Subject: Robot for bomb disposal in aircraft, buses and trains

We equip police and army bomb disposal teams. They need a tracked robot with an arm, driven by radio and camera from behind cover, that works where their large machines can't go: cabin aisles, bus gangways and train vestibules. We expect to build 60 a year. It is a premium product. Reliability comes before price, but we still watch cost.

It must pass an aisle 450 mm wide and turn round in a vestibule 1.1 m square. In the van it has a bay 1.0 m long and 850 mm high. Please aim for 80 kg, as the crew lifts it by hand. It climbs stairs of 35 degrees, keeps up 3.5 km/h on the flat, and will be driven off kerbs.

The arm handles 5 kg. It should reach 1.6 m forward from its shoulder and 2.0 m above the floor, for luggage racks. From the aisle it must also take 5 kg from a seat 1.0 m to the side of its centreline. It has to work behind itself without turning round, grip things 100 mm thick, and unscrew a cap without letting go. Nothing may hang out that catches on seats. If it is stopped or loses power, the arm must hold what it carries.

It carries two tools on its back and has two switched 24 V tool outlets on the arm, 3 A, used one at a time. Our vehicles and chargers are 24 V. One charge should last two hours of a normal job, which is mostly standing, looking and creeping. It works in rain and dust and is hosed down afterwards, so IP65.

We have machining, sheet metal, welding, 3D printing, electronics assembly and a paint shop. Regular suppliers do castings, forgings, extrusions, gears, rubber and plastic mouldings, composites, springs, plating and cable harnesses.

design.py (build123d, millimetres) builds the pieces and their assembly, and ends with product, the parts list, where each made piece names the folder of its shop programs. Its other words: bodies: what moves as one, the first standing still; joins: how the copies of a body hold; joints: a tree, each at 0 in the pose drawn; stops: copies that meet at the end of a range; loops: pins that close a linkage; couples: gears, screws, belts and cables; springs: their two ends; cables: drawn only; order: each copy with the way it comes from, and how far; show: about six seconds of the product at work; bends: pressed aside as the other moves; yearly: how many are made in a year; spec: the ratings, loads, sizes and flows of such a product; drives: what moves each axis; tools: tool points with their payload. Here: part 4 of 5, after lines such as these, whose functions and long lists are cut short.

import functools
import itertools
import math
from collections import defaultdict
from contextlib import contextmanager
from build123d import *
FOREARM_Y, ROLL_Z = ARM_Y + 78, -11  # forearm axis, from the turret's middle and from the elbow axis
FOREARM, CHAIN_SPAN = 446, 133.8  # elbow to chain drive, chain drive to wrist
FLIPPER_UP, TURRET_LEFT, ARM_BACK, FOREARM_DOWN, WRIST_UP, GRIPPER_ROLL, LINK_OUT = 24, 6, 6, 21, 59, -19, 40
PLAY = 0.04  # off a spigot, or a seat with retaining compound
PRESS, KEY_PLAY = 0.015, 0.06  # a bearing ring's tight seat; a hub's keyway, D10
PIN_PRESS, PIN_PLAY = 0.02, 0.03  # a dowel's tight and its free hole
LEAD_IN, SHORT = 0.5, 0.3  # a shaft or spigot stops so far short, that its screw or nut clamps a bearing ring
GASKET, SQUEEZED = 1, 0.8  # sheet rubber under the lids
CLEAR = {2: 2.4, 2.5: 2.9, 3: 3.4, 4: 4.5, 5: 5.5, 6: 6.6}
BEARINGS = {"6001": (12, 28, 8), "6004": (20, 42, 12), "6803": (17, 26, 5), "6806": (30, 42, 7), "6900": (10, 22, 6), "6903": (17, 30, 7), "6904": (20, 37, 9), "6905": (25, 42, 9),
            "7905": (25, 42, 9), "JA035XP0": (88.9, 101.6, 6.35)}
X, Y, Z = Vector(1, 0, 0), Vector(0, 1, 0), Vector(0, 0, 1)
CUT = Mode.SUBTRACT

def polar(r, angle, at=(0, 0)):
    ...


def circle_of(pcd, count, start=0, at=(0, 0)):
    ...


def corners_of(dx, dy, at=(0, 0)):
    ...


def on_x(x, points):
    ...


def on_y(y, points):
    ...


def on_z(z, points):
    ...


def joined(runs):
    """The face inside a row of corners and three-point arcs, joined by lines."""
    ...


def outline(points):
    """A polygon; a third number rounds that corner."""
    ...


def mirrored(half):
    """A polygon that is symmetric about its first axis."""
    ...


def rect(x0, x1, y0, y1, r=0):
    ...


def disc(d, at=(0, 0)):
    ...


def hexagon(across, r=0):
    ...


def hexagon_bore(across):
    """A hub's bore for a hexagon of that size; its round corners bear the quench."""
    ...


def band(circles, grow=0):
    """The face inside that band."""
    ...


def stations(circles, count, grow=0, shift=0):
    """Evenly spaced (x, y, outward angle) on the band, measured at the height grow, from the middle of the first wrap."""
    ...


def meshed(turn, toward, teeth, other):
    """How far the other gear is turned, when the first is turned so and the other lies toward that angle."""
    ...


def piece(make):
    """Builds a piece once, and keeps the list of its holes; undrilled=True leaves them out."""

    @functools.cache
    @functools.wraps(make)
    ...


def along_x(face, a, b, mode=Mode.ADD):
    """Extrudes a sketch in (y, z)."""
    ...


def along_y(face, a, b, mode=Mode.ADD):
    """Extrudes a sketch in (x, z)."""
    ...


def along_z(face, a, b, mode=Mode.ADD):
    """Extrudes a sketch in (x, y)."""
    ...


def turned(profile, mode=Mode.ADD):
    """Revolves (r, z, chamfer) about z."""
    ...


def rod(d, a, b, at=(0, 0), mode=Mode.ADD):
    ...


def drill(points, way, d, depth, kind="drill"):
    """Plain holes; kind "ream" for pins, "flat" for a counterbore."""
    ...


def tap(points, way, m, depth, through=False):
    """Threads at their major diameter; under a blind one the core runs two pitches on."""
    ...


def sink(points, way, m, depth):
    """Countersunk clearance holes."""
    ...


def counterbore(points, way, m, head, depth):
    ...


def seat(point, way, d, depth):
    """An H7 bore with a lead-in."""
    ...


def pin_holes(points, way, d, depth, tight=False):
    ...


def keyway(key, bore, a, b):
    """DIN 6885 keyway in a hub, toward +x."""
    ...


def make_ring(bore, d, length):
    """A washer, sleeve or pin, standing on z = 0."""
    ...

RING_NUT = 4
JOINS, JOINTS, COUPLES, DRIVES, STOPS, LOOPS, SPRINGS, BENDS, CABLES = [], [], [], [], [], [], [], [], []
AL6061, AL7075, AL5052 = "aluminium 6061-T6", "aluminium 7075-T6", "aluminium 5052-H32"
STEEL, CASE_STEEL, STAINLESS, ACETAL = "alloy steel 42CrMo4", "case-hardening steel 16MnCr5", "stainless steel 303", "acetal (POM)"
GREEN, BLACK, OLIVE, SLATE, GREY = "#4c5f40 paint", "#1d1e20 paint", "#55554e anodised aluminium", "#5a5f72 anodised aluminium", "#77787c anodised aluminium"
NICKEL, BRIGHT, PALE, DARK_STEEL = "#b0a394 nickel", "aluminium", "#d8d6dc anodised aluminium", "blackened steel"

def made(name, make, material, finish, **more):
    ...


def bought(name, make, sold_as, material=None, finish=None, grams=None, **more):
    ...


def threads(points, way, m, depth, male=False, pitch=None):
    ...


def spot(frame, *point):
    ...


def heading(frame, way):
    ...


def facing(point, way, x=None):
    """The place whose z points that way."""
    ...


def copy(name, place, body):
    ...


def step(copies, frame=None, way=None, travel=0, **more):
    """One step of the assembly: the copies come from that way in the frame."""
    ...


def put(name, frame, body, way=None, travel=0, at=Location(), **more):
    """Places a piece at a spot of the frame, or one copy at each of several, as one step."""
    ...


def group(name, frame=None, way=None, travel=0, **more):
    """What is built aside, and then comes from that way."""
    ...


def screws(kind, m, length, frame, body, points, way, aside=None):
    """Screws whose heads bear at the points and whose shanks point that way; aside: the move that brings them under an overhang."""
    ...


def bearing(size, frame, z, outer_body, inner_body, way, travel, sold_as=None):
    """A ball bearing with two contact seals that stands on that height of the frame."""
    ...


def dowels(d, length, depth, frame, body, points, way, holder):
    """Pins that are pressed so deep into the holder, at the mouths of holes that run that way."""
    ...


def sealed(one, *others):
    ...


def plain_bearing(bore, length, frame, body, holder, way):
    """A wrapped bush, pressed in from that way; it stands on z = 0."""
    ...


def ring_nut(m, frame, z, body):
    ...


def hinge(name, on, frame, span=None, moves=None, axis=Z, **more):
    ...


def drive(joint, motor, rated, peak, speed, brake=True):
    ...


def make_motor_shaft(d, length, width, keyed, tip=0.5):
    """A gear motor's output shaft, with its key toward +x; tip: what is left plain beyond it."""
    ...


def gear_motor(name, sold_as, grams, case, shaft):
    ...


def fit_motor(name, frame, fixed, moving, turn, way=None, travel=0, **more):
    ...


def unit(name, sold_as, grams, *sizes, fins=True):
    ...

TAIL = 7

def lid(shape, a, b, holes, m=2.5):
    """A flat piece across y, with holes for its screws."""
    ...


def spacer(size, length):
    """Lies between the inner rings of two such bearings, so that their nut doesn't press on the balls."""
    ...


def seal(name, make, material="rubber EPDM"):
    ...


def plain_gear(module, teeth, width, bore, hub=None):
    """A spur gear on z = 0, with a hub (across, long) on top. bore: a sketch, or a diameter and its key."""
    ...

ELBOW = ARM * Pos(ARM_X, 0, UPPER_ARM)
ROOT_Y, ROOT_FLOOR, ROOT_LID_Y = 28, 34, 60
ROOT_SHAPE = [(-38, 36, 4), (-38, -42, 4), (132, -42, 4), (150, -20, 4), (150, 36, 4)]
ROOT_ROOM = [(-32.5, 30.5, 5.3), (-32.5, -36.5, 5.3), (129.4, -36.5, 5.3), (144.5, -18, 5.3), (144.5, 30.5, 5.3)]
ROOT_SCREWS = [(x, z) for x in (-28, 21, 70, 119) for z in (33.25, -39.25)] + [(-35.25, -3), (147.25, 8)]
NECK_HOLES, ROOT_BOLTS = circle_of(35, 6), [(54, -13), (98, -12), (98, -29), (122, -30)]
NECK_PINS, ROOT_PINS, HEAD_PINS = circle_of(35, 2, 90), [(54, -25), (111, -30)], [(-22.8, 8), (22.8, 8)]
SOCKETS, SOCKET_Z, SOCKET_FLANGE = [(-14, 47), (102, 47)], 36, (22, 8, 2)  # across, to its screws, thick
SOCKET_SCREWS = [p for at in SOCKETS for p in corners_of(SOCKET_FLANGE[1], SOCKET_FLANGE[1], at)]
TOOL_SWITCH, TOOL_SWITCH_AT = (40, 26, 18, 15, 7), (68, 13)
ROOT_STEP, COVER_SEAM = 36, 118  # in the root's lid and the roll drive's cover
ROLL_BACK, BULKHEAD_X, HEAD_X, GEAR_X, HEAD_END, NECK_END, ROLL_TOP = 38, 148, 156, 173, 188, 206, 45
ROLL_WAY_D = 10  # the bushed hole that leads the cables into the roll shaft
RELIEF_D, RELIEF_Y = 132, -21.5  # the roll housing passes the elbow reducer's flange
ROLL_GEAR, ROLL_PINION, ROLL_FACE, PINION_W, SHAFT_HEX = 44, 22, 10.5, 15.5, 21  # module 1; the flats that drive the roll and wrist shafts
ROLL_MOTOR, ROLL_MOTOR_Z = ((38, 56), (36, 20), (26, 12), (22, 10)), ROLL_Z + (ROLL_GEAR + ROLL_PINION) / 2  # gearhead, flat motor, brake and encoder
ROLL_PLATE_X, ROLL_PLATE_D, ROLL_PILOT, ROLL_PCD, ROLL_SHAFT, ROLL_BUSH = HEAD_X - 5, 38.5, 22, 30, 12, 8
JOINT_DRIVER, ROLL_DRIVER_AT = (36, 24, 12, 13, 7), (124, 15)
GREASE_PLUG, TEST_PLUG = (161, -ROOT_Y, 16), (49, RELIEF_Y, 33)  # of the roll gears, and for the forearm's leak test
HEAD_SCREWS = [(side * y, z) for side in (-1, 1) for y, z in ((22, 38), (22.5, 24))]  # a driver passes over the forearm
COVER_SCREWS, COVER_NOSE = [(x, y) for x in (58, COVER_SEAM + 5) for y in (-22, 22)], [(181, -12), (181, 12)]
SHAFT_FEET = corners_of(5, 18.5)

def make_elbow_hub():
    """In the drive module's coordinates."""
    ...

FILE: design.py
@piece
def make_root_box():
    with BuildPart() as box:
        along_y(outline(ROOT_SHAPE), ROOT_Y, ROOT_LID_Y)
        along_y(outline([(30, 32), (150, 32), (150, ROLL_TOP, 3), (ROLL_BACK, ROLL_TOP, 3), (ROLL_BACK, 36, 5.3), (30, 36)]), ROOT_Y, ROOT_Y + 3)  # closes the roll motor's room
        along_y(outline(ROOT_ROOM), ROOT_FLOOR, ROOT_LID_Y, CUT)
        seat((0, ROOT_Y, 0), Y, 48, 1.5)
        along_y(disc(22), ROOT_Y, ROOT_FLOOR, CUT)
        along_y(rect(110, 138, -19, 0, 8), ROOT_Y, ROOT_FLOOR, CUT)
        drill(on_y(ROOT_FLOOR, NECK_HOLES), -Y, CLEAR[5], ROOT_FLOOR - ROOT_Y)
        drill(on_y(ROOT_FLOOR, ROOT_BOLTS), -Y, CLEAR[5], ROOT_FLOOR - ROOT_Y)
        pin_holes(on_y(ROOT_FLOOR, NECK_PINS + ROOT_PINS), -Y, 5, ROOT_FLOOR - ROOT_Y)
        tap(on_y(ROOT_LID_Y, ROOT_SCREWS), -Y, 2.5, 7)
        drill(on_z(SOCKET_Z, SOCKETS), -Z, 12.2, 5.5)
        tap(on_z(SOCKET_Z, SOCKET_SCREWS), -Z, 2.5, 5.5, True)
        drill(on_y(ROOT_FLOOR, corners_of(*TOOL_SWITCH[3:], TOOL_SWITCH_AT) + corners_of(*JOINT_DRIVER[3:], ROLL_DRIVER_AT)), -Y, CLEAR[3], ROOT_FLOOR - ROOT_Y)
    return box.part


@piece
def make_root_lid():
    y = ROOT_LID_Y + SQUEEZED
    with BuildPart() as part:
        along_y(outline(ROOT_SHAPE), y, y + 3)
        along_y(rect(ROOT_STEP, HEAD_X, -50, 50), y + 2, y + 3, CUT)
        drill(on_y(y, ROOT_SCREWS), Y, CLEAR[2.5], 3)
    return part.part


@piece
def make_root_gasket():
    return lid(outline(ROOT_SHAPE) - outline(ROOT_ROOM), ROOT_LID_Y, ROOT_LID_Y + GASKET, ROOT_SCREWS)


def roll_plate_shape(grow=0):
    """In (y, z), about the motor's axis."""
    with BuildSketch(mode=Mode.PRIVATE) as shape:
        add([disc(ROLL_PLATE_D + 2 * grow)] + [band([(0, 0, 4.2 + grow), (*polar(23, -90 + side * 35), 4.2 + grow)]) for side in (-1, 1)])
        fillet(shape.vertices().filter_by(lambda v: abs(math.hypot(v.X, v.Y) - ROLL_PLATE_D / 2 - grow) < 0.01 and v.Y < -1), 3.2 - grow)
    return shape.sketch


@piece
def make_roll_motor_plate():
    with BuildPart() as plate:
        along_x(Pos(0, ROLL_MOTOR_Z) * roll_plate_shape(-PLAY / 2), ROLL_PLATE_X, HEAD_X)
        seat((ROLL_PLATE_X, 0, ROLL_MOTOR_Z), X, ROLL_PILOT, HEAD_X - ROLL_PLATE_X)
        sink(on_x(HEAD_X, circle_of(ROLL_PCD, 4, 45, (0, ROLL_MOTOR_Z))), -X, 3, HEAD_X - ROLL_PLATE_X)
    return plate.part


@piece
def make_roll_housing():
    with BuildPart() as housing:
        along_y(outline([(HEAD_X, ROLL_TOP), (ROLL_BACK, ROLL_TOP, 4), (ROLL_BACK, 30, 10), (46.5, 14, 20), (46.5, -30, 10), (76, -56, 10), (136, -56, 3), (136, -37, 6.3), (HEAD_X, -37)]), -ROOT_Y, ROOT_Y)
        along_y(rect(30, 160, -70, -37), 8 - ROOT_Y, ROOT_Y, CUT)
        along_y(disc(RELIEF_D), -ROOT_Y, RELIEF_Y, CUT)
        room = outline([(BULKHEAD_X, ROLL_TOP - 3, 6.3), (41, ROLL_TOP - 3, 6.3), (41, 31, 6.3), (49, 15.5, 6.3), (49, -4, 6.3), (61, -4, 3), (61, -30, 6.3), (90, -30, 6.3), (90, -2, 3), (106, -2, 3),
                        (106, -23, 6.3), (BULKHEAD_X, -23, 6.3)])
        along_y(room, RELIEF_Y + 2, ROOT_Y, CUT)
        along_y(room & rect(72, HEAD_X, -30, ROLL_TOP - 3, 6.3), 3 - ROOT_Y, ROOT_Y, CUT)
        along_z(rect(66, 110, -14, 14, 6), ROLL_TOP - 4, ROLL_TOP, CUT)
        along_x(disc(ROLL_PLATE_D, (0, ROLL_MOTOR_Z)), BULKHEAD_X - 7, HEAD_X, CUT)
        along_x(Pos(0, ROLL_MOTOR_Z) * roll_plate_shape(), ROLL_PLATE_X, HEAD_X, CUT)
        drill([(HEAD_X, 0, ROLL_Z)], -X, ROLL_WAY_D, HEAD_X - BULKHEAD_X)
        tap(on_x(HEAD_X, HEAD_SCREWS), -X, 4, 14, True)
        tap(on_y(ROOT_Y, ROOT_BOLTS), -Y, 5, 12)
        pin_holes(on_y(ROOT_Y, ROOT_PINS), -Y, 5, 10.5, True)
        pin_holes(on_x(HEAD_X, HEAD_PINS), -X, 4, HEAD_X - BULKHEAD_X, True)
        tap(on_z(ROLL_TOP, COVER_SCREWS), -Z, 2.5, 4.5)
        tap([TEST_PLUG], Y, 3, 2, True)
    return housing.part


@piece
def make_roll_cover():
    with BuildPart() as cover:
        along_z(outline(mirrored([(24, 0, 2), (48, ROOT_Y, 3), (HEAD_END, ROOT_Y, 2)])), ROLL_TOP + SQUEEZED, ROLL_TOP + SQUEEZED + 2)
        along_z(rect(COVER_SEAM - 0.8, COVER_SEAM + 0.8, -ROOT_Y, ROOT_Y), ROLL_TOP + SQUEEZED + 1.5, ROLL_TOP + SQUEEZED + 2, CUT)
        drill(on_z(ROLL_TOP + SQUEEZED, COVER_SCREWS + COVER_NOSE), Z, CLEAR[2.5], 2)
    return cover.part


@piece
def make_roll_gasket():
    with BuildPart() as gasket:
        along_z(rect(54, HEAD_END - 2, -26, 26, 3) - rect(62, HEAD_END - 11, -18, 18, 3), ROLL_TOP, ROLL_TOP + GASKET)
        drill(on_z(ROLL_TOP, COVER_SCREWS + COVER_NOSE), Z, CLEAR[2.5], GASKET)
    return gasket.part


@piece
def make_roll_head():
    with BuildPart() as head:
        along_x(outline([(ROOT_Y, ROLL_TOP), (-ROOT_Y, ROLL_TOP), (-ROOT_Y, -21, 3), (-12, -37, 3), (12, -37, 3), (ROOT_Y, -21, 3)]), HEAD_X, HEAD_END)
        along_x(disc(48, (0, ROLL_Z)), HEAD_END, NECK_END)
        along_x(band([(0, ROLL_Z, 24), (0, ROLL_MOTOR_Z, 13.5)]), HEAD_X, GEAR_X, CUT)
        along_x(disc(37, (0, ROLL_Z)), GEAR_X, NECK_END, CUT)
        seat((GEAR_X, 0, ROLL_Z), X, *BEARINGS["7905"][1:])
        seat((NECK_END, 0, ROLL_Z), -X, *BEARINGS["7905"][1:])
        seat((GEAR_X, 0, ROLL_MOTOR_Z), X, ROLL_SHAFT + 2 - PIN_PRESS, ROLL_BUSH + 1)
        counterbore(on_x(HEAD_END, HEAD_SCREWS), -X, 4, 8, HEAD_END - HEAD_X)
        pin_holes(on_x(HEAD_X, HEAD_PINS), X, 4, 6.5)
        tap(on_z(ROLL_TOP, COVER_NOSE), -Z, 2.5, 6)
        tap([GREASE_PLUG], Y, 3, 15, True)
    return head.part


def hollow_shaft(span, hub, flats, flange, back, face):
    """z = 0 is the back of its wide seat; hub: the length from there to the nut, of which a hexagon takes flats; the flange lies from back to face, where the link bears."""
    end = -hub - RING_NUT - 0.1
    with BuildPart() as shaft:
        turned([(5.5, end, LEAD_IN), (10, end, 0.6), (10, SHORT - flats), (12, SHORT - flats, LEAD_IN), (12, SHORT), (12.49, SHORT + LEAD_IN), (12.49, span), (15, span), (15, back), (flange / 2, back, 0.5), (flange / 2, face, 0.5),
                (10 - PLAY / 2, face), (10 - PLAY / 2, face + 2, LEAD_IN), (5.5, face + 2, LEAD_IN)])
        along_z(disc(30) - hexagon(SHAFT_HEX), SHORT - flats, SHORT, CUT)
    return shaft.part


CASE_X, CASE_END, ROLL_FLANGE = 214, 470, 3.5  # the forearm case, to the middle of its round end


@piece
def make_roll_shaft():
    face = CASE_X - GEAR_X
    with BuildPart() as shaft:
        add(hollow_shaft(NECK_END - GEAR_X, 12, ROLL_FACE, 54, face - ROLL_FLANGE, face))
        drill(on_z(face, SHAFT_FEET), -Z, CLEAR[4], ROLL_FLANGE)
    return shaft.part


@piece
def make_roll_spacer():
    return spacer("7905", NECK_END - GEAR_X - 2 * BEARINGS["7905"][2])


@piece
def make_roll_gear():
    return plain_gear(1, ROLL_GEAR, ROLL_FACE, hexagon_bore(SHAFT_HEX), (30, 1.5))


@piece
def make_roll_pinion():
    return plain_gear(1, ROLL_PINION, PINION_W, (ROLL_SHAFT + PLAY / 2, 4))


@piece
def make_tool_socket():
    across, holes, t = SOCKET_FLANGE
    with BuildPart() as socket:
        along_z(rect(-across / 2, across / 2, -across / 2, across / 2, 3), 0, t)
        turned([(0, -TAIL), (6, -TAIL, 0.5), (6, 0), (7, 0), (7, 9, 1), (0, 9)])
        along_z(rect(-3, 3, 5, across / 2, 1), t, 8)  # the cap's hinge
        drill(on_z(0, corners_of(holes, holes)), Z, CLEAR[2.5], t)
    return socket.part


made("Elbow hub", make_elbow_hub, AL7075, NICKEL)
made("Root box", make_root_box, AL6061, NICKEL)
made("Root lid", make_root_lid, AL5052, NICKEL)
made("Roll housing", make_roll_housing, AL6061, NICKEL)
made("Roll cover", make_roll_cover, AL5052, NICKEL)
seal("Root gasket", make_root_gasket)
seal("Roll gasket", make_roll_gasket)
made("Roll head", make_roll_head, AL6061, NICKEL)
made("Roll shaft", make_roll_shaft, STAINLESS, "stainless steel")
made("Roll spacer", make_roll_spacer, STAINLESS, "stainless steel")
made("Roll gear", make_roll_gear, STEEL, DARK_STEEL)
made("Roll pinion", make_roll_pinion, STEEL, DARK_STEEL)
made("Roll motor plate", make_roll_motor_plate, AL6061, BRIGHT)
gear_motor("Roll motor", "brushless planetary gear motor 38 x 98: gearhead 300 to 1, 56 long; flat motor 24 V 30 W, 20 long; brake, 12; multi-turn absolute encoder, 10; 15 rpm, 13 N m", 480,
           (ROLL_MOTOR, ROLL_PILOT, ROLL_PCD, 3), (ROLL_SHAFT, GEAR_X + ROLL_BUSH - ROLL_PLATE_X, 4, 14, ROLL_BUSH + 1))
unit("Joint driver", "positioning driver on CAN for a brushless motor, 24 V 2 A, 5 A peak, with Hall and encoder inputs, brake output and a stored count", 18, *JOINT_DRIVER, fins=False)
ANGULAR = "sealed angular contact ball bearing 7905, 25 x 42 x 9, 25 degrees, 5.3 kN, matched back to back"
bought("Tool socket", make_tool_socket, "circular socket with square flange, seal and sprung hinged cap, 4 pins, 24 V 4 A, IP67", AL6061, "nickel", 18)
unit("Tool switch", "tool switch on CAN, 24 V, two outputs of 4 A with fuses, each shorted until it is armed and then fired by coded commands", 35, *TOOL_SWITCH, fins=False)

# ---------------------------------------------------------------- forearm and chain case: z from the roll axis

CASE_R, CASE_RIGHT, CASE_LEFT, CASE_WALL = 29, -24, 31, 5
WRIST_X = FOREARM + CHAIN_SPAN
CASE_SHAPE = [(CASE_X, 20, 4), (CASE_X, -20, 4), (248, -CASE_R, 30), (CASE_END + CASE_R, -CASE_R, CASE_R), (CASE_END + CASE_R, CASE_R, CASE_R), (248, CASE_R, 30)]
CASE_SCREWS = [(x, side * 26.5) for x in range(254, CASE_END, 27) for side in (-1, 1)] + [(x, side * z) for x, z in ((217.5, 12), (232, 22.1)) for side in (-1, 1)] + [polar(26.5, a, (CASE_END, 0)) for a in (-90, -30, 30, 90)]
CHAIN_RIGHT, CHAIN_FLOOR, CHAIN_BOSS, CHAIN_Y, BRIDGE_Y, BRIDGE_T, CHAIN_LEFT = 38.5, 42.5, 49, 54, 59, 10.5, 76  # both chain wheels run between a bearing in the case and one in a bridge
CHAIN_SHAPE = [(FOREARM, 0, CASE_R), (WRIST_X, 0, CASE_R)]
CHAIN_SCREWS = [(x, y) for x, y, a in stations([(x, z, r - CASE_WALL / 2) for x, z, r in CHAIN_SHAPE], 20)]
CHAIN_PITCH, BIG_WHEEL, SMALL_WHEEL, CHAIN_LINKS = 8, 15, 10, 46  # 05B
CHAIN_ROLLER, ROLLER_SEAT, ROOT_PLAY = 5, 2.6, 0.05  # the wheels' gaps follow ISO 606
TOOTH_W, TOOTH_TIP, TOOTH_RELIEF = 2.6, 1.5, (0.5, 2)  # the tip stands so far over the pitch circle, and its sides taper to lead the chain in
BIG_HUB_D, SMALL_HUB_D, PLATE_ROOM = 29.4, 16.4, 3.8  # the hubs clear the chain's plates, so far either side of its middle
WHEEL_PITCH_R = lambda teeth: CHAIN_PITCH / 2 / math.sin(math.pi / teeth)
CHAIN_PATH = [(WRIST_X, 0, WHEEL_PITCH_R(BIG_WHEEL)), (FOREARM, 0, WHEEL_PITCH_R(SMALL_WHEEL))]
HEAD_HOLES, CASE_CABLE = circle_of(39, 4, 0, (FOREARM, 0)), polar(20.4, 135, (FOREARM, 0))
CASE_FLOOR, WRIST_MOTOR_X, CASE_PINS, WRIST_HUB = CASE_LEFT - 4, FOREARM - 148, circle_of(42, 2, 45, (FOREARM, 0)), BRIDGE_Y - CHAIN_BOSS
BRIDGE_SCREWS, BRIDGE_PINS = [(FOREARM + 32, 0), (WRIST_X - 30, 0)], [(FOREARM + 41, 0), (WRIST_X - 39, 0)]
SIDE_SCREWS = [(256, -15), (256, 15), (368, -8), (368, 8)]  # they close the holes for a tool's bracket
SPREADER_AT, SPREADER_TURN = (FOREARM + 67, 0), 24  # turned further, it takes up the chain's slack
ROOM_R = CASE_R - CASE_WALL
CASE_ROOM = [(CASE_X + 7, 16.5, 6.3), (CASE_X + 7, -16.5, 6.3), (249, -ROOM_R, 25), (CASE_END + ROOM_R, -ROOM_R, ROOM_R), (CASE_END + ROOM_R, ROOM_R, ROOM_R), (249, ROOM_R, 25)]


@piece
def make_forearm_case():
    with BuildPart() as case:
        along_y(outline(CASE_SHAPE), CASE_RIGHT, CASE_LEFT)
        along_y(outline(CASE_ROOM), CASE_RIGHT, CASE_FLOOR, CUT)
        drill([(CASE_X, 0, 0)], X, 20, 7, "ream")
        tap([(CASE_X, y, z) for z, y in SHAFT_FEET], X, 4, 7, True)
        tap(on_y(CASE_LEFT, SIDE_SCREWS), -Y, 3, 4, True)
        seat((FOREARM, CASE_LEFT, 0), -Y, 18, 4)
        drill(on_y(CASE_LEFT, HEAD_HOLES), -Y, CLEAR[4], 4)
        drill(on_y(CASE_LEFT, [CASE_CABLE]), -Y, 7, 4)
        pin_holes(on_y(CASE_LEFT, CASE_PINS), -Y, 4, 4)
        tap(on_y(CASE_RIGHT, CASE_SCREWS), Y, 2.5, 7)
    return case.part


@piece
def make_forearm_lid():
    return lid(outline(CASE_SHAPE), CASE_RIGHT - SQUEEZED - 2, CASE_RIGHT - SQUEEZED, CASE_SCREWS)


@piece
def make_forearm_gasket():
    return lid(outline(CASE_SHAPE) - outline(CASE_ROOM), CASE_RIGHT - GASKET, CASE_RIGHT, CASE_SCREWS)


@piece
def make_chain_case():
    posts = [band([(*a, 7), (*b, 7)]) for a, b in zip(BRIDGE_SCREWS, BRIDGE_PINS)]
    with BuildPart() as case:
        along_y(band(CHAIN_SHAPE), CHAIN_RIGHT, CHAIN_LEFT)
        along_y(band([(FOREARM, 0, CASE_R), (CASE_END, 0, CASE_R)]), CASE_LEFT, CHAIN_RIGHT)
        along_y(band(CHAIN_SHAPE, -CASE_WALL), CHAIN_BOSS, CHAIN_LEFT, CUT)
        for a, b in ((-ROOM_R, -7), (7, ROOM_R)):
            along_y(rect(FOREARM + 20, WRIST_X - 22, a, b, 6.3), CHAIN_FLOOR, CHAIN_BOSS, CUT)
        for post in posts:
            along_y(post, CHAIN_BOSS, BRIDGE_Y)
        along_y(disc(38, (WRIST_X, 0)), CHAIN_RIGHT, CHAIN_BOSS, CUT)
        seat((WRIST_X, CHAIN_BOSS, 0), -Y, *BEARINGS["6905"][1:])
        along_y(disc(18 + PLAY, (FOREARM, 0)), CASE_LEFT, CHAIN_BOSS, CUT)
        along_y(disc(22, (FOREARM, 0)), CHAIN_RIGHT, CHAIN_BOSS, CUT)
        seat((FOREARM, CHAIN_BOSS, 0), -Y, *BEARINGS["6803"][1:])
        counterbore(on_y(CHAIN_BOSS, HEAD_HOLES), -Y, 4, CHAIN_BOSS - CHAIN_FLOOR, CHAIN_BOSS - CASE_LEFT)
        drill(on_y(CASE_LEFT, [CASE_CABLE]), Y, 7, CHAIN_BOSS - CASE_LEFT)
        pin_holes(on_y(CASE_LEFT, CASE_PINS), Y, 4, 8.5, True)
        tap(on_y(CHAIN_BOSS, [SPREADER_AT]), -Y, 5, 7.5)
        tap(on_y(BRIDGE_Y, BRIDGE_SCREWS), -Y, 5, 12)
        pin_holes(on_y(BRIDGE_Y, BRIDGE_PINS), -Y, 4, 8.5, True)
        tap(on_y(CHAIN_LEFT, CHAIN_SCREWS), -Y, 2.5, 7)
    return case.part


@piece
def make_chain_bridge():
    top = BRIDGE_Y + BRIDGE_T
    with BuildPart() as bridge:
        with BuildSketch(mode=Mode.PRIVATE) as bone:
            add([disc(33, (FOREARM, 0)), disc(45, (WRIST_X, 0)), rect(FOREARM, WRIST_X, -9, 9)])
            fillet(bone.vertices().filter_by(lambda v: abs(v.Y) > 8), 10)
        along_y(bone.sketch, BRIDGE_Y, top)
        for x, size, way in ((FOREARM, "6803", 22), (WRIST_X, "6904", 33)):
            along_y(disc(way, (x, 0)), BRIDGE_Y, top, CUT)
            seat((x, BRIDGE_Y, 0), Y, BEARINGS[size][1], BEARINGS[size][2] + 0.1)  # the shaft's end float
        counterbore(on_y(top, BRIDGE_SCREWS), -Y, 5, 5, BRIDGE_T)
        pin_holes(on_y(top, BRIDGE_PINS), -Y, 4, BRIDGE_T)
        drill(on_y(top, [SPREADER_AT]), -Y, 11, BRIDGE_T)
    return bridge.part


@piece
def make_chain_lid():
    return lid(band(CHAIN_SHAPE), CHAIN_LEFT + SQUEEZED, CHAIN_LEFT + SQUEEZED + 2, CHAIN_SCREWS)


@piece
def make_chain_gasket():
    return lid(band(CHAIN_SHAPE) - band(CHAIN_SHAPE, -CASE_WALL), CHAIN_LEFT, CHAIN_LEFT + GASKET, CHAIN_SCREWS)


@piece
def make_chain_spreader():
    with BuildPart() as cam:
        along_z(band([(-8, 0, 9), (8, 0, 9)]), 0, 8)
        drill([(0, 0, 8)], -Z, CLEAR[5], 8)
    return cam.part


@piece
def make_wrist_motor():
    with BuildPart() as motor:
        for d, a, b in ((42, 0, 70), (41, 70, 72), (42, 72, 126), (30, 126, FOREARM - WRIST_MOTOR_X)):
            along_x(disc(d, (4, 0)), WRIST_MOTOR_X + a, WRIST_MOTOR_X + b)
        along_y(disc(34, (FOREARM, 0)), -17, CASE_FLOOR)
        along_y(band([(*at, 3.6) for at in HEAD_HOLES]), CASE_FLOOR - 6, CASE_FLOOR)
        along_y(disc(18 - PLAY, (FOREARM, 0)), CASE_FLOOR, CHAIN_FLOOR - 4)
        drill([(FOREARM, CHAIN_FLOOR - 4, 0)], -Y, 10.1, 14)
        drill(on_y(CASE_FLOOR, HEAD_HOLES), -Y, 4, 6)
    return motor.part


def tooth_gap(teeth):
    """An ISO 606 gap that opens toward +x from the middle of its roller: the seat, and a convex flank either side."""
    half, flank, centre = 65 - 45 / teeth, 0.15 * CHAIN_ROLLER * (teeth + 2), (ROLLER_SEAT - CHAIN_ROLLER / 2 - ROOT_PLAY, 0)
    upper = [polar(flank, turn - half, polar(ROLLER_SEAT + flank, 180 - half, centre)) for turn in (20, 10, 0)]
    lower = [(x, -y) for x, y in upper[::-1]]
    return joined([upper, [upper[-1], polar(ROLLER_SEAT, 180, centre), lower[0]], lower, [(CHAIN_PITCH / 2, 0)]])


def chain_teeth(teeth, start=0):
    """05B teeth about z = 0."""
    tip, side, (relief, taper) = WHEEL_PITCH_R(teeth) + TOOTH_TIP, TOOTH_W / 2, TOOTH_RELIEF
    turned([(0, -side), (tip - taper, -side), (tip, relief - side), (tip, side - relief), (tip - taper, side), (0, side)])
    with BuildSketch(mode=Mode.PRIVATE) as gaps, PolarLocations(WHEEL_PITCH_R(teeth), teeth, start):
        add(tooth_gap(teeth))
    along_z(gaps.sketch, -side, side, CUT)


@piece
def make_large_chain_wheel():
    end = WRIST_HUB / 2
    with BuildPart() as wheel:
        chain_teeth(BIG_WHEEL, -WRIST_UP)
        turned([(0, -end), (12.7, -end), (12.7, 0.5 - end), (BIG_HUB_D / 2, 0.5 - end), (BIG_HUB_D / 2, end), (0, end)])
        along_z(hexagon_bore(SHAFT_HEX), -end, end, CUT)
    return wheel.part


JOURNAL, JOURNAL_SHOULDER = (13, 10), 18.4  # the small wheel's two ends, from its teeth, and the collars that its bearings meet


@piece
def make_small_chain_wheel():
    end, r, collar, hub = WRIST_HUB / 2, BEARINGS["6803"][0] / 2 - 0.01, JOURNAL_SHOULDER / 2, SMALL_HUB_D / 2
    with BuildPart() as wheel:
        chain_teeth(SMALL_WHEEL)
        turned([(0, -JOURNAL[0]), (r, -JOURNAL[0], LEAD_IN), (r, -end), (collar, -end), (collar, -PLATE_ROOM), (hub, -PLATE_ROOM), (hub, PLATE_ROOM), (collar, PLATE_ROOM), (collar, end), (r, end),
                (r, JOURNAL[1], LEAD_IN), (0, JOURNAL[1])])
        rod(10 + PLAY / 2, -JOURNAL[0], JOURNAL[1], mode=CUT)
        keyway(3, 10, -JOURNAL[0], JOURNAL[1])
    return wheel.part


def chain_rollers():
    """Those that lie in the gaps of the two wheels, and those of the two runs between them."""
    big, small = ([Vector(polar(wheel[2], start + 360 * k / teeth, wheel)) for k in range(-((teeth + 1) // 4), (teeth + 1) // 4 + 1)]
                  for wheel, teeth, start in zip(CHAIN_PATH, (BIG_WHEEL, SMALL_WHEEL), (0, 180)))
    pitches = (CHAIN_LINKS - len(big) - len(small)) // 2 + 1
    return big + small + [a + (b - a) * k / pitches for a, b in ((big[-1], small[0]), (small[-1], big[0])) for k in range(1, pitches)]


@piece
def make_wrist_chain():
    with BuildPart() as chain:
        for z in (-2.9, 1.5):
            along_z(band(CHAIN_PATH, 3.4) - band(CHAIN_PATH, -3.4), z, z + 1.4)
        with Locations(*chain_rollers()):
            Cylinder(CHAIN_ROLLER / 2, 3)
    return chain.part


BLOCK_LEFT = 33


@piece
def make_wrist_shaft():
    face = CHAIN_BOSS - BLOCK_LEFT
    with BuildPart() as shaft:
        add(hollow_shaft(BEARINGS["6905"][2], WRIST_HUB + BEARINGS["6904"][2], WRIST_HUB, 48, face - 5, face))
        tap(on_z(face, SHAFT_FEET), -Z, 4, 5, True)
    return shaft.part


GUIDE_ROOF, GUIDE_BORE = (72.6, 73.8), 8


@piece
def make_cable_guide():
    """It stands still on the bridge, roofs the ring nut and lines the wrist shaft, so that the cables touch nothing that turns. z is the forearm's y."""
    (under, top), foot, end, bore = GUIDE_ROOF, BRIDGE_Y + BRIDGE_T, BLOCK_LEFT - 3, GUIDE_BORE / 2
    with BuildPart() as guide:
        revolve(Plane.XZ * outline([(bore, end, 0.45), (bore + 1, end, 0.45), (bore + 1, under, 0.4), (14.8, under), (14.8, foot - 1), (16.3, foot - 1), (16.3, foot), (19.5, foot), (19.5, top, 2), (bore, top, 2)]), Axis.Z)
    return guide.part


made("Forearm case", make_forearm_case, AL6061, NICKEL)
made("Forearm lid", make_forearm_lid, AL5052, NICKEL)
made("Chain case", make_chain_case, AL6061, NICKEL)
made("Chain lid", make_chain_lid, AL5052, NICKEL)
made("Chain bridge", make_chain_bridge, AL6061, BRIGHT)
made("Large chain wheel", make_large_chain_wheel, STEEL, DARK_STEEL)
made("Cable guide", make_cable_guide, "PA12", "white plastic")
made("Small chain wheel", make_small_chain_wheel, STEEL, DARK_STEEL)
made("Chain spreader", make_chain_spreader, ACETAL, "white plastic")
seal("Forearm gasket", make_forearm_gasket)
seal("Chain gasket", make_chain_gasket)
made("Wrist shaft", make_wrist_shaft, STAINLESS, "stainless steel")
WRIST_MOTOR = "brushless right-angle planetary gear motor 42 mm, 24 V 40 W, 400 to 1, 11 rpm, 18 N m, with brake, multi-turn absolute encoder and CAN driver"
bought("Wrist motor", make_wrist_motor, WRIST_MOTOR, "steel", "black steel", 720, threads=threads(on_y(CASE_FLOOR, HEAD_HOLES), -Y, 4, 6))
bought("Wrist motor shaft", lambda: make_motor_shaft(10, 28, 3, 22), WRIST_MOTOR, "steel C45", "steel", 22)
bought("Cable sleeve", lambda: make_ring(6, 7 - PLAY, CHAIN_BOSS - CASE_FLOOR), f"cable bush, plain sleeve 7 x 6 x {CHAIN_BOSS - CASE_FLOOR:g}", "silicone", "black rubber")
bought("Wrist chain", make_wrist_chain, f"roller chain 05B-1, {CHAIN_LINKS} pitches, with connecting link", "steel", "grey steel", 66)

# ---------------------------------------------------------------- wrist block: x along the gripper from the pitch axis

BLOCK_RIGHT, BLOCK_LID_Y, BLOCK_FLOOR, BLOCK_FRONT, BLOCK_TOP, BLOCK_BOTTOM, EAVES = -39, -36.5, 28, 58, 80, -37, 58
ROOF = (-24, 22)
BLOCK_SHAPE = [(BLOCK_FRONT, BLOCK_BOTTOM, 3), (BLOCK_FRONT, BLOCK_TOP), (-13, BLOCK_TOP, 10), (-52, 22, 20), (-55, BLOCK_BOTTOM, 22)]
BLOCK_RIM = BLOCK_LID_Y + SQUEEZED
BLOCK_ROOM = [(42.5, -29, 8.3), (42.5, 8, 8.3), (46.3, 15, 8.3), (46.3, 41, 8.3), (37, 49, 8.3), (-30.2, 49, 8.3), (-43.6, 29, 12), (-46.6, -29, 14)]
BLOCK_SCREWS = [(46.5, -28), (46.5, 4), (45, 48.5), (22, 53), (0, 53), (-22, 53), (-47.6, 18), (-49.5, -3), (-46.5, -24), (-16, -33), (15, -33)]
CAMERA_Z, CAMERA_HOLES, SPINDLE_HOLES = 55, circle_of(44, 6, 30), circle_of(53.5, 6)
GRIP_GEAR, GRIP_PINION, GRIP_FACE, GRIP_ANGLE, GRIP_FLATS = 44, 18, 8, 40, 27.6  # module 1; two flats drive the spindle
GRIP_MOTOR, GRIP_AT = ((32, 37), (32, 16), (26, 12)), polar((GRIP_GEAR + GRIP_PINION) / 2, 90 + GRIP_ANGLE)  # gearhead, flat motor and brake, and their (y, z)
GRIP_PILOT, GRIP_PCD, GRIP_SHAFT, GRIP_DRIVER_AT = 16, 26, 8, (-10, 35)
BRACKET_X, BRACKET_T, BRACKET_END, SLIP_X = 27, 4, 45.5, -30  # the pinion runs between the bracket's two walls
BRACKET_FEET = [(25, 21), (25, 34), (40, 33.5)]
SPINDLE_END, SPINDLE_FACE, SPINDLE_SEAT = 27.5, 68, 42
GRIPPER_FEET = corners_of(6, 18.5)
LEAD_GROOVE = (4, 13.3)  # wide, and from the axis: the gripper camera's flat lead passes the actuator here
POTTING = (28, SPINDLE_FACE - 5, SPINDLE_FACE - 2)  # a well round actuator and lead, filled past the flange's flat, keeps water out of the wrist


@piece
def make_wrist_block():
    with BuildPart() as block:
        along_y(outline(BLOCK_SHAPE), BLOCK_RIGHT, BLOCK_LEFT)
        along_x(outline([(BLOCK_RIGHT, EAVES), (ROOF[0], BLOCK_TOP), (BLOCK_RIGHT, BLOCK_TOP)]) + outline([(BLOCK_LEFT, EAVES), (BLOCK_LEFT, BLOCK_TOP), (ROOF[1], BLOCK_TOP)]), -60, BLOCK_FRONT, CUT)
        along_y(rect(-80, 50.6, -60, 57.1, 12), BLOCK_RIGHT, BLOCK_RIM, CUT)
        along_y(outline(BLOCK_ROOM), BLOCK_RIGHT, BLOCK_FLOOR, CUT)
        seat((BLOCK_FRONT, 0, 0), -X, 47, 20)
        seat((BLOCK_FRONT, 0, CAMERA_Z), -X, 38, 50)
        seat((0, BLOCK_LEFT, 0), -Y, 20, BLOCK_LEFT - BLOCK_FLOOR)
        drill(on_y(BLOCK_LEFT, SHAFT_FEET), -Y, CLEAR[4], 5)
        drill(on_y(BLOCK_LEFT, BRACKET_FEET + corners_of(*JOINT_DRIVER[3:], GRIP_DRIVER_AT)), -Y, CLEAR[3], 5)
        drill([(SLIP_X, BLOCK_LEFT, 0)], -Y, CLEAR[2.5], 5)
        tap([(BLOCK_FRONT, -y, z) for z, y in SPINDLE_HOLES] + [(BLOCK_FRONT, -y, CAMERA_Z + z) for z, y in CAMERA_HOLES], -X, 2.5, 7.5)
        tap(on_y(BLOCK_RIM, BLOCK_SCREWS), Y, 3, 6)
    return block.part


def wrist_lid_shape():
    return outline(BLOCK_SHAPE) & rect(-80, 50.4, -60, 56.9, 12)


@piece
def make_wrist_gasket():
    return lid(wrist_lid_shape() - outline(BLOCK_ROOM), BLOCK_RIM - GASKET, BLOCK_RIM, BLOCK_SCREWS, 3)


@piece
def make_wrist_lid():
    with BuildPart() as part:
        along_y(wrist_lid_shape(), BLOCK_RIGHT, BLOCK_LID_Y)
        sink(on_y(BLOCK_RIGHT, BLOCK_SCREWS), Y, 3, BLOCK_LID_Y - BLOCK_RIGHT)
    return part.part


@piece
def make_motor_bracket():
    (y, z), plate, wall, (low, high) = GRIP_AT, BRACKET_X + BRACKET_T, BRACKET_END - BRACKET_T, (29, 38)
    with BuildPart() as bracket:
        along_x(outline([(y - 16, 7.5, 7), (-16, 7.5, 2), (-9, 20, 8), (10, 20, 8), (16, 16, 2), (BLOCK_FLOOR, 16), (BLOCK_FLOOR, high), (-6, high, 8), (-12, 40, 8), (y - 16, 40, 7)]) - disc(39.5), BRACKET_X, plate)
        along_x(rect(BLOCK_FLOOR - 10, BLOCK_FLOOR, 16, high), BRACKET_X - 7, BRACKET_X)
        along_x(rect(-1, BLOCK_FLOOR, low, high), plate, wall)
        along_x(outline([(BLOCK_FLOOR, low), (BLOCK_FLOOR, high), (-13, high, 8), *[(*polar(9.2, GRIP_ANGLE + a, GRIP_AT), 6.4) for a in (135, 225)], (-3.6, low, 5.3)]), wall, BRACKET_END)
        seat((BRACKET_X, y, z), X, GRIP_PILOT, BRACKET_T)
        drill([(BRACKET_END, y, z)], -X, GRIP_SHAFT + 2 - PIN_PRESS, BRACKET_T, "ream")
        counterbore(on_x(plate, circle_of(GRIP_PCD, 4, 45 + GRIP_ANGLE, GRIP_AT)), -X, 2.5, 2, BRACKET_T)
        tap(on_y(BLOCK_FLOOR, BRACKET_FEET), -Y, 3, 6.5)
    return bracket.part

@piece
def make_slip_ring():
    with BuildPart() as ring:
        along_x(disc(22), SLIP_X - 12, -16)
        along_y(rect(SLIP_X - 4, SLIP_X + 4, -5, 5), 0, BLOCK_FLOOR)
        drill([(-16, 0, 0)], -X, 8.1, 12)
        drill([(SLIP_X, BLOCK_FLOOR, 0)], -Y, 2.5, 8)
    return ring.part


# Round the gripper's axis z points along the gripper, so z = x.


@piece
def make_slip_ring_rotor():
    with BuildPart() as rotor:
        turned([(0, -27.9), (4, -27.9), (4, -15.9), (8, -15.9), (8, -12), (0, -12)])
    return rotor.part


@piece
def make_camera_ring():
    with BuildPart() as ring:
        turned([(15 + PLAY / 2, BLOCK_FRONT - 6), (19 - PLAY / 2, BLOCK_FRONT - 6, LEAD_IN), (19 - PLAY / 2, BLOCK_FRONT), (24.8, BLOCK_FRONT), (24.8, BLOCK_FRONT + 2.5, 0.4), (18.5, BLOCK_FRONT + 2.5),
                (18.5, BLOCK_FRONT + 7, 1), (15 + PLAY / 2, BLOCK_FRONT + 7, 0.5)])
        drill(on_z(BLOCK_FRONT, CAMERA_HOLES), Z, CLEAR[2.5], 2.5)
    return ring.part


@functools.cache
def make_camera(d, length):
    """A block camera that looks toward +z from z = 0."""
    with BuildPart() as camera:
        turned([(0, -length), (d / 2, -length, 1), (d / 2, 0), (0.36 * d, 0), (0.28 * d, -3), (0.15 * d, -2), (0, -1.6)])
    return camera.part


@piece
def make_spindle_housing():
    top = BLOCK_FRONT + 4
    with BuildPart() as housing:
        turned([(21, top, LEAD_IN), (30, top, 0.3), (30, BLOCK_FRONT), (23.5 - PLAY / 2, BLOCK_FRONT), (23.5 - PLAY / 2, SPINDLE_SEAT, LEAD_IN), (21 - PRESS / 2, SPINDLE_SEAT, LEAD_IN), (21 - PRESS / 2, SPINDLE_SEAT + 7),
                (19, SPINDLE_SEAT + 7), (19, top - 7), (21, top - 7)])
        counterbore(on_z(top, SPINDLE_HOLES), -Z, 2.5, 2.2, 4)
    return housing.part


@piece
def make_grip_spindle():
    top, (well, well_floor, well_top) = BLOCK_FRONT + 4, POTTING
    with BuildPart() as spindle:
        turned([(12.1, SPINDLE_END), (15, SPINDLE_END, 0.6), (15, top - 8), (15 + PRESS / 2, top - 7), (15 + PRESS / 2, top), (16.7, top), (16.7, top + 1), (24, top + 1, 0.4),
                (24, SPINDLE_FACE, 0.4), (14.55, SPINDLE_FACE), (14.55, well_top), (well / 2, well_top), (well / 2, well_floor), (12.1, well_floor, LEAD_IN)])
        along_z(disc(34) - rect(-20, 20, -GRIP_FLATS / 2, GRIP_FLATS / 2), SPINDLE_END, SPINDLE_SEAT + SHORT, CUT)
        along_z(rect(-LEAD_GROOVE[1], 0, -LEAD_GROOVE[0] / 2, LEAD_GROOVE[0] / 2), SPINDLE_END, SPINDLE_FACE, CUT)
        tap(on_z(SPINDLE_FACE, GRIPPER_FEET), -Z, 3, SPINDLE_FACE - top - 1, True)
    return spindle.part


@piece
def make_potting():
    well, low, high = POTTING
    with BuildPart() as fill:
        along_z(disc(well) - disc(24), low, high)
        along_z(rect(-13.15, -12.15, -1.75, 1.75), low, high, CUT)  # where the lead lies in it
    return fill.part


@piece
def make_grip_spacer():
    return spacer("6806", BLOCK_FRONT - 3 - SPINDLE_SEAT - BEARINGS["6806"][2])


def grip_gear_bore():
    return disc(30 + 2 * PLAY) & rect(-20, 20, -GRIP_FLATS / 2 - PLAY, GRIP_FLATS / 2 + PLAY)


@piece
def make_grip_gear():
    return plain_gear(1, GRIP_GEAR, GRIP_FACE, grip_gear_bore(), (33.8, 2))


@piece
def make_grip_pinion():
    return plain_gear(1, GRIP_PINION, GRIP_FACE, (GRIP_SHAFT + PLAY / 2, 3))


made("Wrist block", make_wrist_block, AL6061, NICKEL)
made("Wrist lid", make_wrist_lid, AL5052, NICKEL)
seal("Wrist gasket", make_wrist_gasket)
made("Motor bracket", make_motor_bracket, AL6061, BRIGHT)
made("Camera ring", make_camera_ring, AL6061, NICKEL)
made("Spindle housing", make_spindle_housing, AL6061, NICKEL)
made("Grip spindle", make_grip_spindle, STAINLESS, "stainless steel")
made("Grip spacer", make_grip_spacer, STAINLESS, "stainless steel")
made("Grip gear", make_grip_gear, STEEL, DARK_STEEL)
made("Grip pinion", make_grip_pinion, STEEL, DARK_STEEL)
gear_motor("Grip motor", "brushless planetary gear motor 32 x 65: gearhead 158 to 1, 37 long; flat motor 24 V 20 W with Hall sensors, 16 long; brake, 12; 37 rpm free, 4.3 N m", 260,
           (GRIP_MOTOR, GRIP_PILOT, GRIP_PCD, 2.5), (GRIP_SHAFT, BRACKET_END - BRACKET_X, 3, 8, BRACKET_END - SPINDLE_SEAT + 2))
bought("Potting", make_potting, "neutral-cure silicone sealant, injected, 0.5 ml", "silicone", "grey rubber")
SLIP_RING = "capsule slip ring 22 mm, 12 ways of 2 A, with a video pair"
bought("Slip ring", make_slip_ring, SLIP_RING, "PC", "black plastic", 22, threads=threads([(SLIP_X, BLOCK_FLOOR, 0)], -Y, 2.5, 8))
bought("Slip ring rotor", make_slip_ring_rotor, SLIP_RING, "PC", "black plastic", 4)
bought("Wrist camera", lambda: make_camera(30, 46), "colour block camera 30 mm, 9-36 V 1.5 W", AL6061, "black plastic", 55)
bought("Camera window", lambda: make_ring(0, 30, 2), "glass window 30 x 2", "glass", "clear", 4)

# ---------------------------------------------------------------- gripper: x along it from the pitch axis, the jaws open along y

DRIVE_PIVOT, GUIDE_PIVOT, LINK_L, LINK_H, LEVER_ANGLE = (104, 18), (88, 32), 58, 10, -116
GUIDE_AT = (GUIDE_PIVOT[0] - DRIVE_PIVOT[0], GUIDE_PIVOT[1] - DRIVE_PIVOT[1])
FLOOR_H, PLATE_H, FINGER_H, FINGER_L, JAW_FACE, PAD, OPENING = LINK_H + 0.2, 18, 14, 88, 7, 2, 120
PIN_D, YOKE_L, YOKE_R = 5, 22, 5
PALM = mirrored([(SPINDLE_FACE, 26, 2), (82, 40, 6), (96, 40, 6), (126, 9, 4)])
PALM_SCREWS, POD_SCREWS, FINGER_SCREWS = [(72, -11.5), (72, 11.5)], [(84, -10), (84, 10)], corners_of(7, 9, (23.5, 0))
PIVOTS = [(x, side * y) for x, y in (DRIVE_PIVOT, GUIDE_PIVOT) for side in (-1, 1)]
POD_EYE, POD_LEAD = -35, 80.5


def pin_x(link_angle):
    """Where the yoke's pin stands for that angle of the links."""
    return DRIVE_PIVOT[0] + DRIVE_PIVOT[1] * math.tan(math.radians(link_angle + LEVER_ANGLE + 90))


def link_angle(opening):
    return math.degrees(math.asin((opening / 2 + JAW_FACE + PAD - DRIVE_PIVOT[1]) / LINK_L))


@piece
def make_gripper_body():
    stop = pin_x(link_angle(OPENING)) + YOKE_R
    with BuildPart() as body:
        along_z(outline(PALM), -PLATE_H, FLOOR_H)
        along_z(rect(SPINDLE_FACE + 8, 130, -42, 42) + rect(60, 80, -6.5, 6.5), -FLOOR_H, FLOOR_H, CUT)
        along_z(rect(stop, 125.5, -4, 4, 1), -FLOOR_H, -5.5)  # ends the yoke's stroke
        along_z(rect(60, POD_LEAD + 4, -2.7, 2.7, 2.7), -PLATE_H, -11.5, CUT)  # way of the camera's lead
        pin_holes(on_z(-FLOOR_H, PIVOTS), -Z, PIN_D, PLATE_H - FLOOR_H, True)
        sink(on_z(-FLOOR_H, POD_SCREWS), -Z, 3, PLATE_H - FLOOR_H)
        tap(on_z(FLOOR_H, PALM_SCREWS), -Z, 3, 7)
        drill([(SPINDLE_FACE, y, z) for z, y in GRIPPER_FEET], X, CLEAR[3], 8)
    return body.part


@piece
def make_gripper_top():
    with BuildPart() as top:
        along_z(outline(PALM), FLOOR_H, PLATE_H)
        pin_holes(on_z(PLATE_H, PIVOTS), -Z, PIN_D, PLATE_H - FLOOR_H)
        counterbore(on_z(PLATE_H, PALM_SCREWS), -Z, 3, 3.3, PLATE_H - FLOOR_H)
    return top.part


@piece
def make_gripper_pod():
    with BuildPart() as pod:
        along_y(outline([(70, -PLATE_H), (112, -PLATE_H), (112, -48, 2), (100, -48, 5.3), (96, -56, 3), (78, -56, 3), (70, -44, 3)]), -17, 17)
        drill([(112, 0, POD_EYE)], -X, 20, 36, "flat")
        tap(on_z(-PLATE_H, POD_SCREWS), -Z, 3, 5.5)
        drill([(POD_LEAD, 0, -PLATE_H)], -Z, 8, 10)
    return pod.part


@piece
def make_drive_link():
    with BuildPart() as link:
        along_z(band([(0, 0, 6.5), (LINK_L, 0, 6)]), -LINK_H, LINK_H)
        along_z(Rot(0, 0, LEVER_ANGLE) * (rect(0, 24.5, -6, 6, 1.5) - band([(15.5, 0, 2.55), (30, 0, 2.55)])), 0.2, 5)
        fillet(link.edges().filter_by(Axis.Z).filter_by(lambda e: abs(e.length - 4.8) < 0.01 and math.hypot(*tuple(e.center())[:2]) < 12), 2.6)
        along_y(rect(16, 44, -5, 5, 5), -7, 7, CUT)
        pin_holes([(0, 0, LINK_H), (LINK_L, 0, LINK_H)], -Z, PIN_D, 2 * LINK_H)
    return link.part


@piece
def make_guide_link():
    with BuildPart() as link:
        along_z(band([(0, 0, 4.5), (LINK_L, 0, 4.5)]), -LINK_H, LINK_H)
        along_y(rect(14, 44, -5, 5, 5), -5, 5, CUT)
        pin_holes([(0, 0, LINK_H), (LINK_L, 0, LINK_H)], -Z, PIN_D, 2 * LINK_H)
    return link.part


@piece
def make_jaw_yoke():
    with BuildPart() as yoke:
        along_z(outline(mirrored([(-YOKE_L, YOKE_R), (YOKE_R, YOKE_R, YOKE_R)])), -9.5, 9.5)
        along_y(rect(8 - YOKE_L, 20, -5.3, 5.3, 3.2), -6, 6, CUT)
        pin_holes([(0, 0, 9.5)], -Z, PIN_D, 19, True)
        tap([(-YOKE_L, 0, 0)], X, 5, 9, True)
    return yoke.part


@piece
def make_finger():
    with BuildPart() as finger:
        along_z(outline([(-7, -JAW_FACE, 4), (FINGER_L, -JAW_FACE, 1), (FINGER_L, 1, 3), (78, 7, 10), (42, 7, 5.3), (36, 21, 2), (-22, 21, 5), (-22, 8, 4)]), -FINGER_H, FINGER_H)
        along_y(rect(-40, 12, -FLOOR_H, FLOOR_H, 5.3), -10, 25, CUT)
        pin_holes([(0, 0, FINGER_H), (*GUIDE_AT, FINGER_H)], -Z, PIN_D, 2 * FINGER_H, True)
        tap(on_y(21, FINGER_SCREWS), -Y, 2.5, 6)
    return finger.part


@piece
def make_finger_pad():
    with BuildPart() as pad:
        along_y(rect(13, FINGER_L - 1, -FINGER_H, FINGER_H, 2) - disc(12, (27, 0)), -JAW_FACE - PAD, -JAW_FACE)
    return pad.part


@piece
def make_finger_plate():
    return lid(rect(13, 34, -12.5, 12.5, 2), 21, 22.5, FINGER_SCREWS)


@piece
def make_jaw_actuator():
    with BuildPart() as case:
        turned([(0, -12), (12, -12, 0.5), (12, SPINDLE_FACE - 2), (14.5, SPINDLE_FACE - 2), (14.5, SPINDLE_FACE), (4.05, SPINDLE_FACE), (4.05, 22), (0, 22)])
        along_z(rect(-15, -12, -10, 10), SPINDLE_FACE - 2, SPINDLE_FACE, CUT)  # the flange's flat
    return case.part


@piece
def make_jaw_rod():
    """z = 0 is the shoulder that the yoke sits on."""
    with BuildPart() as part:
        turned([(0, -46), (4, -46), (4, 0), (2.5, 0), (2.5, 7, 0.4), (0, 7)])
    return part.part


made("Gripper body", make_gripper_body, AL7075, GREY)
made("Gripper top", make_gripper_top, AL7075, GREY)
made("Gripper pod", make_gripper_pod, AL6061, "#5c5a5e anodised aluminium")
made("Drive link", make_drive_link, STEEL, "#8d8a86 nickel")
made("Guide link", make_guide_link, AL7075, GREY)
made("Jaw yoke", make_jaw_yoke, STEEL, DARK_STEEL)
made("Finger", make_finger, AL7075, GREY)
made("Finger pad", make_finger_pad, "rubber NBR", "#34363c rubber")
made("Finger plate", make_finger_plate, AL5052, "#34363c anodised aluminium")
ACTUATOR = "electric linear actuator 24 mm, IP67 at its rod, 24 V 0.4 A, 400 N, 30 stroke, 3 mm/s, self-locking screw, with absolute encoder and CAN driver"
bought("Jaw actuator", make_jaw_actuator, ACTUATOR, "steel", "black steel", 170)
bought("Jaw actuator rod", make_jaw_rod, ACTUATOR, "steel", "bright steel", 20, threads=threads([(0, 0, 0)], Z, 5, 7, True))
bought("Gripper camera", lambda: make_camera(20 - PLAY, 22), "miniature colour camera 20 mm, 9-36 V 1 W, IP67", AL6061, "black plastic", 14)

ROOT = ELBOW * Pos(0, FOREARM_Y, 0) * Rot(0, ARM_BACK + FOREARM_DOWN, 0)
CASE = ROOT * Pos(0, 0, ROLL_Z)
WRIST = CASE * Pos(WRIST_X, 0, 0) * Rot(0, -WRIST_UP, 0)
GRIPPER = WRIST * Rot(GRIPPER_ROLL, 0, 0)
FORWARD = facing((0, 0, 0), X, Z)  # turns z into x


def fit_gripper():
    body, axis = put("Gripper body", GRIPPER, "gripper roll", X, 40), GRIPPER * FORWARD
    screws("cap", 3, 12, axis, "gripper roll", on_z(SPINDLE_FACE + 8, GRIPPER_FEET), -Z)
    with group("gripper pod", GRIPPER, -Z, 10):
        pod = put("Gripper pod", GRIPPER, "gripper roll")
        JOINS.append([put("Gripper camera", GRIPPER * facing((111, 0, POD_EYE), X), "gripper roll", Z, 28), pod, "glue"])
    screws("sunk", 3, 12, GRIPPER, "gripper roll", on_z(-FLOOR_H, POD_SCREWS), -Z)
    pin = GRIPPER * Pos(pin_x(LINK_OUT), 0, 0)
    with group("yoke", GRIPPER, path=[heading(GRIPPER, X * 8), heading(GRIPPER, Z * 25)]):
        yoke = put("Jaw yoke", pin, "jaws")
        dowels(PIN_D, 18, 18.5, pin, "jaws", [(0, 0, 9.5)], -Z, yoke)
    pads = []
    for side, half in (("left", GRIPPER), ("right", GRIPPER * Rot(180, 0, 0))):
        link, guide, finger = (f"{side} {part}" for part in ("drive link", "guide link", "finger"))
        inner, outer, tip = half * Pos(*DRIVE_PIVOT) * Rot(0, 0, LINK_OUT), half * Pos(*GUIDE_PIVOT) * Rot(0, 0, LINK_OUT), half * Pos(*polar(LINK_L, LINK_OUT, DRIVE_PIVOT))
        lever = Vector(polar(1, LEVER_ANGLE))
        with group(finger, inner, -lever, 45):
            jaw = put("Finger", tip, finger)
            pads.append(put("Finger pad", tip, finger, -Y, 5))
            put("Finger plate", tip, finger, Y, 5)
            screws("button", 2.5, 6, tip, finger, on_y(22.5, FINGER_SCREWS), -Y)
            put("Drive link", inner, link, -X, 35)
            put("Guide link", outer, guide, -X, 35)
            dowels(PIN_D, 2 * FINGER_H, 2 * FINGER_H, tip, finger, on_z(FINGER_H, [(0, 0), GUIDE_AT]), -Z, jaw)
        JOINS.append([pads[-1], jaw, "glue"])
        hinge(link, "gripper roll", inner)
        hinge(guide, "gripper roll", outer)
        hinge(finger, link, tip)
        LOOPS.append({"between": [guide, finger], "at": spot(tip, *GUIDE_AT, 0), "axis": heading(tip, Z)})
        LOOPS.append({"between": [link, "jaws"], "type": "slot", "at": spot(pin, 0, 0, 0), "axis": heading(tip, Z), "along": heading(inner, lever)})
    put("Gripper top", GRIPPER, "gripper roll", Z, 10)
    screws("cap", 3, 10, GRIPPER, "gripper roll", on_z(PLATE_H - 3.3, PALM_SCREWS), -Z)
    dowels(PIN_D, 35, 35.5, GRIPPER, "gripper roll", on_z(PLATE_H, PIVOTS), -Z, body)
    shut, wide = (round(pin_x(link_angle(v)) - pin_x(LINK_OUT), 3) for v in (0, OPENING))
    JOINTS.append({"name": "jaws", "type": "slide", "on": "gripper roll", "moves": "jaws", "at": spot(GRIPPER, SPINDLE_FACE, 0, 0), "axis": heading(GRIPPER, X), "range": [shut, wide]})
    STOPS.extend([{"joint": "jaws", "at": shut, "between": pads}, {"joint": "jaws", "at": wide, "between": [yoke, body]}])


def fit_wrist():
    axis, spindle, shaft = WRIST * FORWARD, GRIPPER * FORWARD, WRIST * facing((0, CHAIN_BOSS, 0), -Y, X)
    motor_at, turn = (GRIP_AT[1], -GRIP_AT[0]), meshed(GRIPPER_ROLL, GRIP_ANGLE, GRIP_GEAR, GRIP_PINION)
    block = put("Wrist block", WRIST, "wrist")
    sealed(block, put("Wrist shaft", shaft, "wrist", -Z, 10))
    screws("cap", 4, 10, WRIST, "wrist", on_y(BLOCK_FLOOR, SHAFT_FEET), Y)
    slip = copy("Slip ring", WRIST, "wrist"), copy("Slip ring rotor", spindle, "gripper roll")
    step(slip, WRIST, -Y, 70)
    put("Joint driver", WRIST * facing(on_y(BLOCK_FLOOR, [GRIP_DRIVER_AT])[0], -Y, X), "wrist", Z, 70)
    with group("grip motor", WRIST, -Y, 70):
        bracket, face = put("Motor bracket", WRIST, "wrist"), axis * Pos(*motor_at) * Rot(0, 0, GRIP_ANGLE)
        plain_bearing(GRIP_SHAFT, BRACKET_T, face * Pos(0, 0, BRACKET_END - BRACKET_T), "wrist", bracket, Z)
        pinion = put("Grip pinion", WRIST, "grip pinion", -Y, 30, FORWARD * Pos(*motor_at, SPINDLE_SEAT - 10) * Rot(0, 0, turn))
        motor = fit_motor("Grip motor", face * Pos(0, 0, BRACKET_X), "wrist", "grip pinion", turn - GRIP_ANGLE, -Z, 22)
        screws("cap", 2.5, 6, face, "wrist", on_z(BRACKET_X + BRACKET_T - 2, circle_of(GRIP_PCD, 4, 45)), -Z)
    screws("button", 3, 10, WRIST, "wrist", on_y(BLOCK_LEFT, BRACKET_FEET + corners_of(*JOINT_DRIVER[3:], GRIP_DRIVER_AT)), -Y)
    screws("button", 2.5, 10, WRIST, "wrist", [(SLIP_X, BLOCK_LEFT, 0)], -Y)
    with group("grip spindle", axis, Z, 40):
        housing = put("Spindle housing", axis, "wrist")
        front = bearing("6806", axis, BLOCK_FRONT - 3, "wrist", "gripper roll", Z, 10)
        put("Grip spacer", spindle, "gripper roll", -Z, 15, Pos(0, 0, SPINDLE_SEAT + BEARINGS["6806"][2]))
        back = bearing("6806", axis, SPINDLE_SEAT, "wrist", "gripper roll", -Z, 10)
        tube = put("Grip spindle", spindle, "gripper roll", Z, 40)
        gear = put("Grip gear", spindle, "gripper roll", -Z, 18, Pos(0, 0, SPINDLE_SEAT - 10))
        ring_nut(30, spindle, SPINDLE_SEAT - 10 - RING_NUT, "gripper roll")
    screws("cap", 2.5, 8, axis, "wrist", on_z(BLOCK_FRONT + 1.8, SPINDLE_HOLES), -Z)
    eye = axis * Pos(CAMERA_Z, 0, 0)
    with group("wrist camera", eye, Z, 50):
        ring = put("Camera ring", eye, "wrist")
        JOINS.append([put("Wrist camera", eye, "wrist", -Z, 15, Pos(0, 0, BLOCK_FRONT + 2)), ring, "glue"])
        JOINS.append([put("Camera window", eye, "wrist", Z, 8, Pos(0, 0, BLOCK_FRONT + 3.5)), ring, "glue"])
    screws("button", 2.5, 8, eye, "wrist", on_z(BLOCK_FRONT + 2.5, CAMERA_HOLES), -Z)
    actuator = copy("Jaw actuator", spindle, "gripper roll"), copy("Jaw actuator rod", spindle * Pos(0, 0, pin_x(LINK_OUT) - YOKE_L), "jaws")
    step(actuator, axis, Z, 85)
    sealed(put("Potting", spindle, "gripper roll", in_place="poured"), tube, actuator[0])
    sealed(block, housing, ring)
    put("Wrist gasket", WRIST, "wrist", -Y, 6)
    put("Wrist lid", WRIST, "wrist", -Y, 10)
    screws("sunk", 3, 8, WRIST, "wrist", on_y(BLOCK_RIGHT, BLOCK_SCREWS), Y)
    fit_gripper()
    JOINS.extend([[pinion, motor[1], "glue"], [gear, tube, "glue"], [slip[1], actuator[0], "glue"], [front[1], tube, "press"], [back[0], housing, "press"]])
    hinge("gripper roll", "wrist", axis * Pos(0, 0, BLOCK_FRONT))
    COUPLES.append({"follows": "grip pinion", "drive": "gripper roll", "ratio": -GRIP_GEAR / GRIP_PINION, "between": [pinion, gear]})
    drive("gripper roll", motor, 10, 15, 90)
    drive("jaws", actuator, 400, 500, 3)
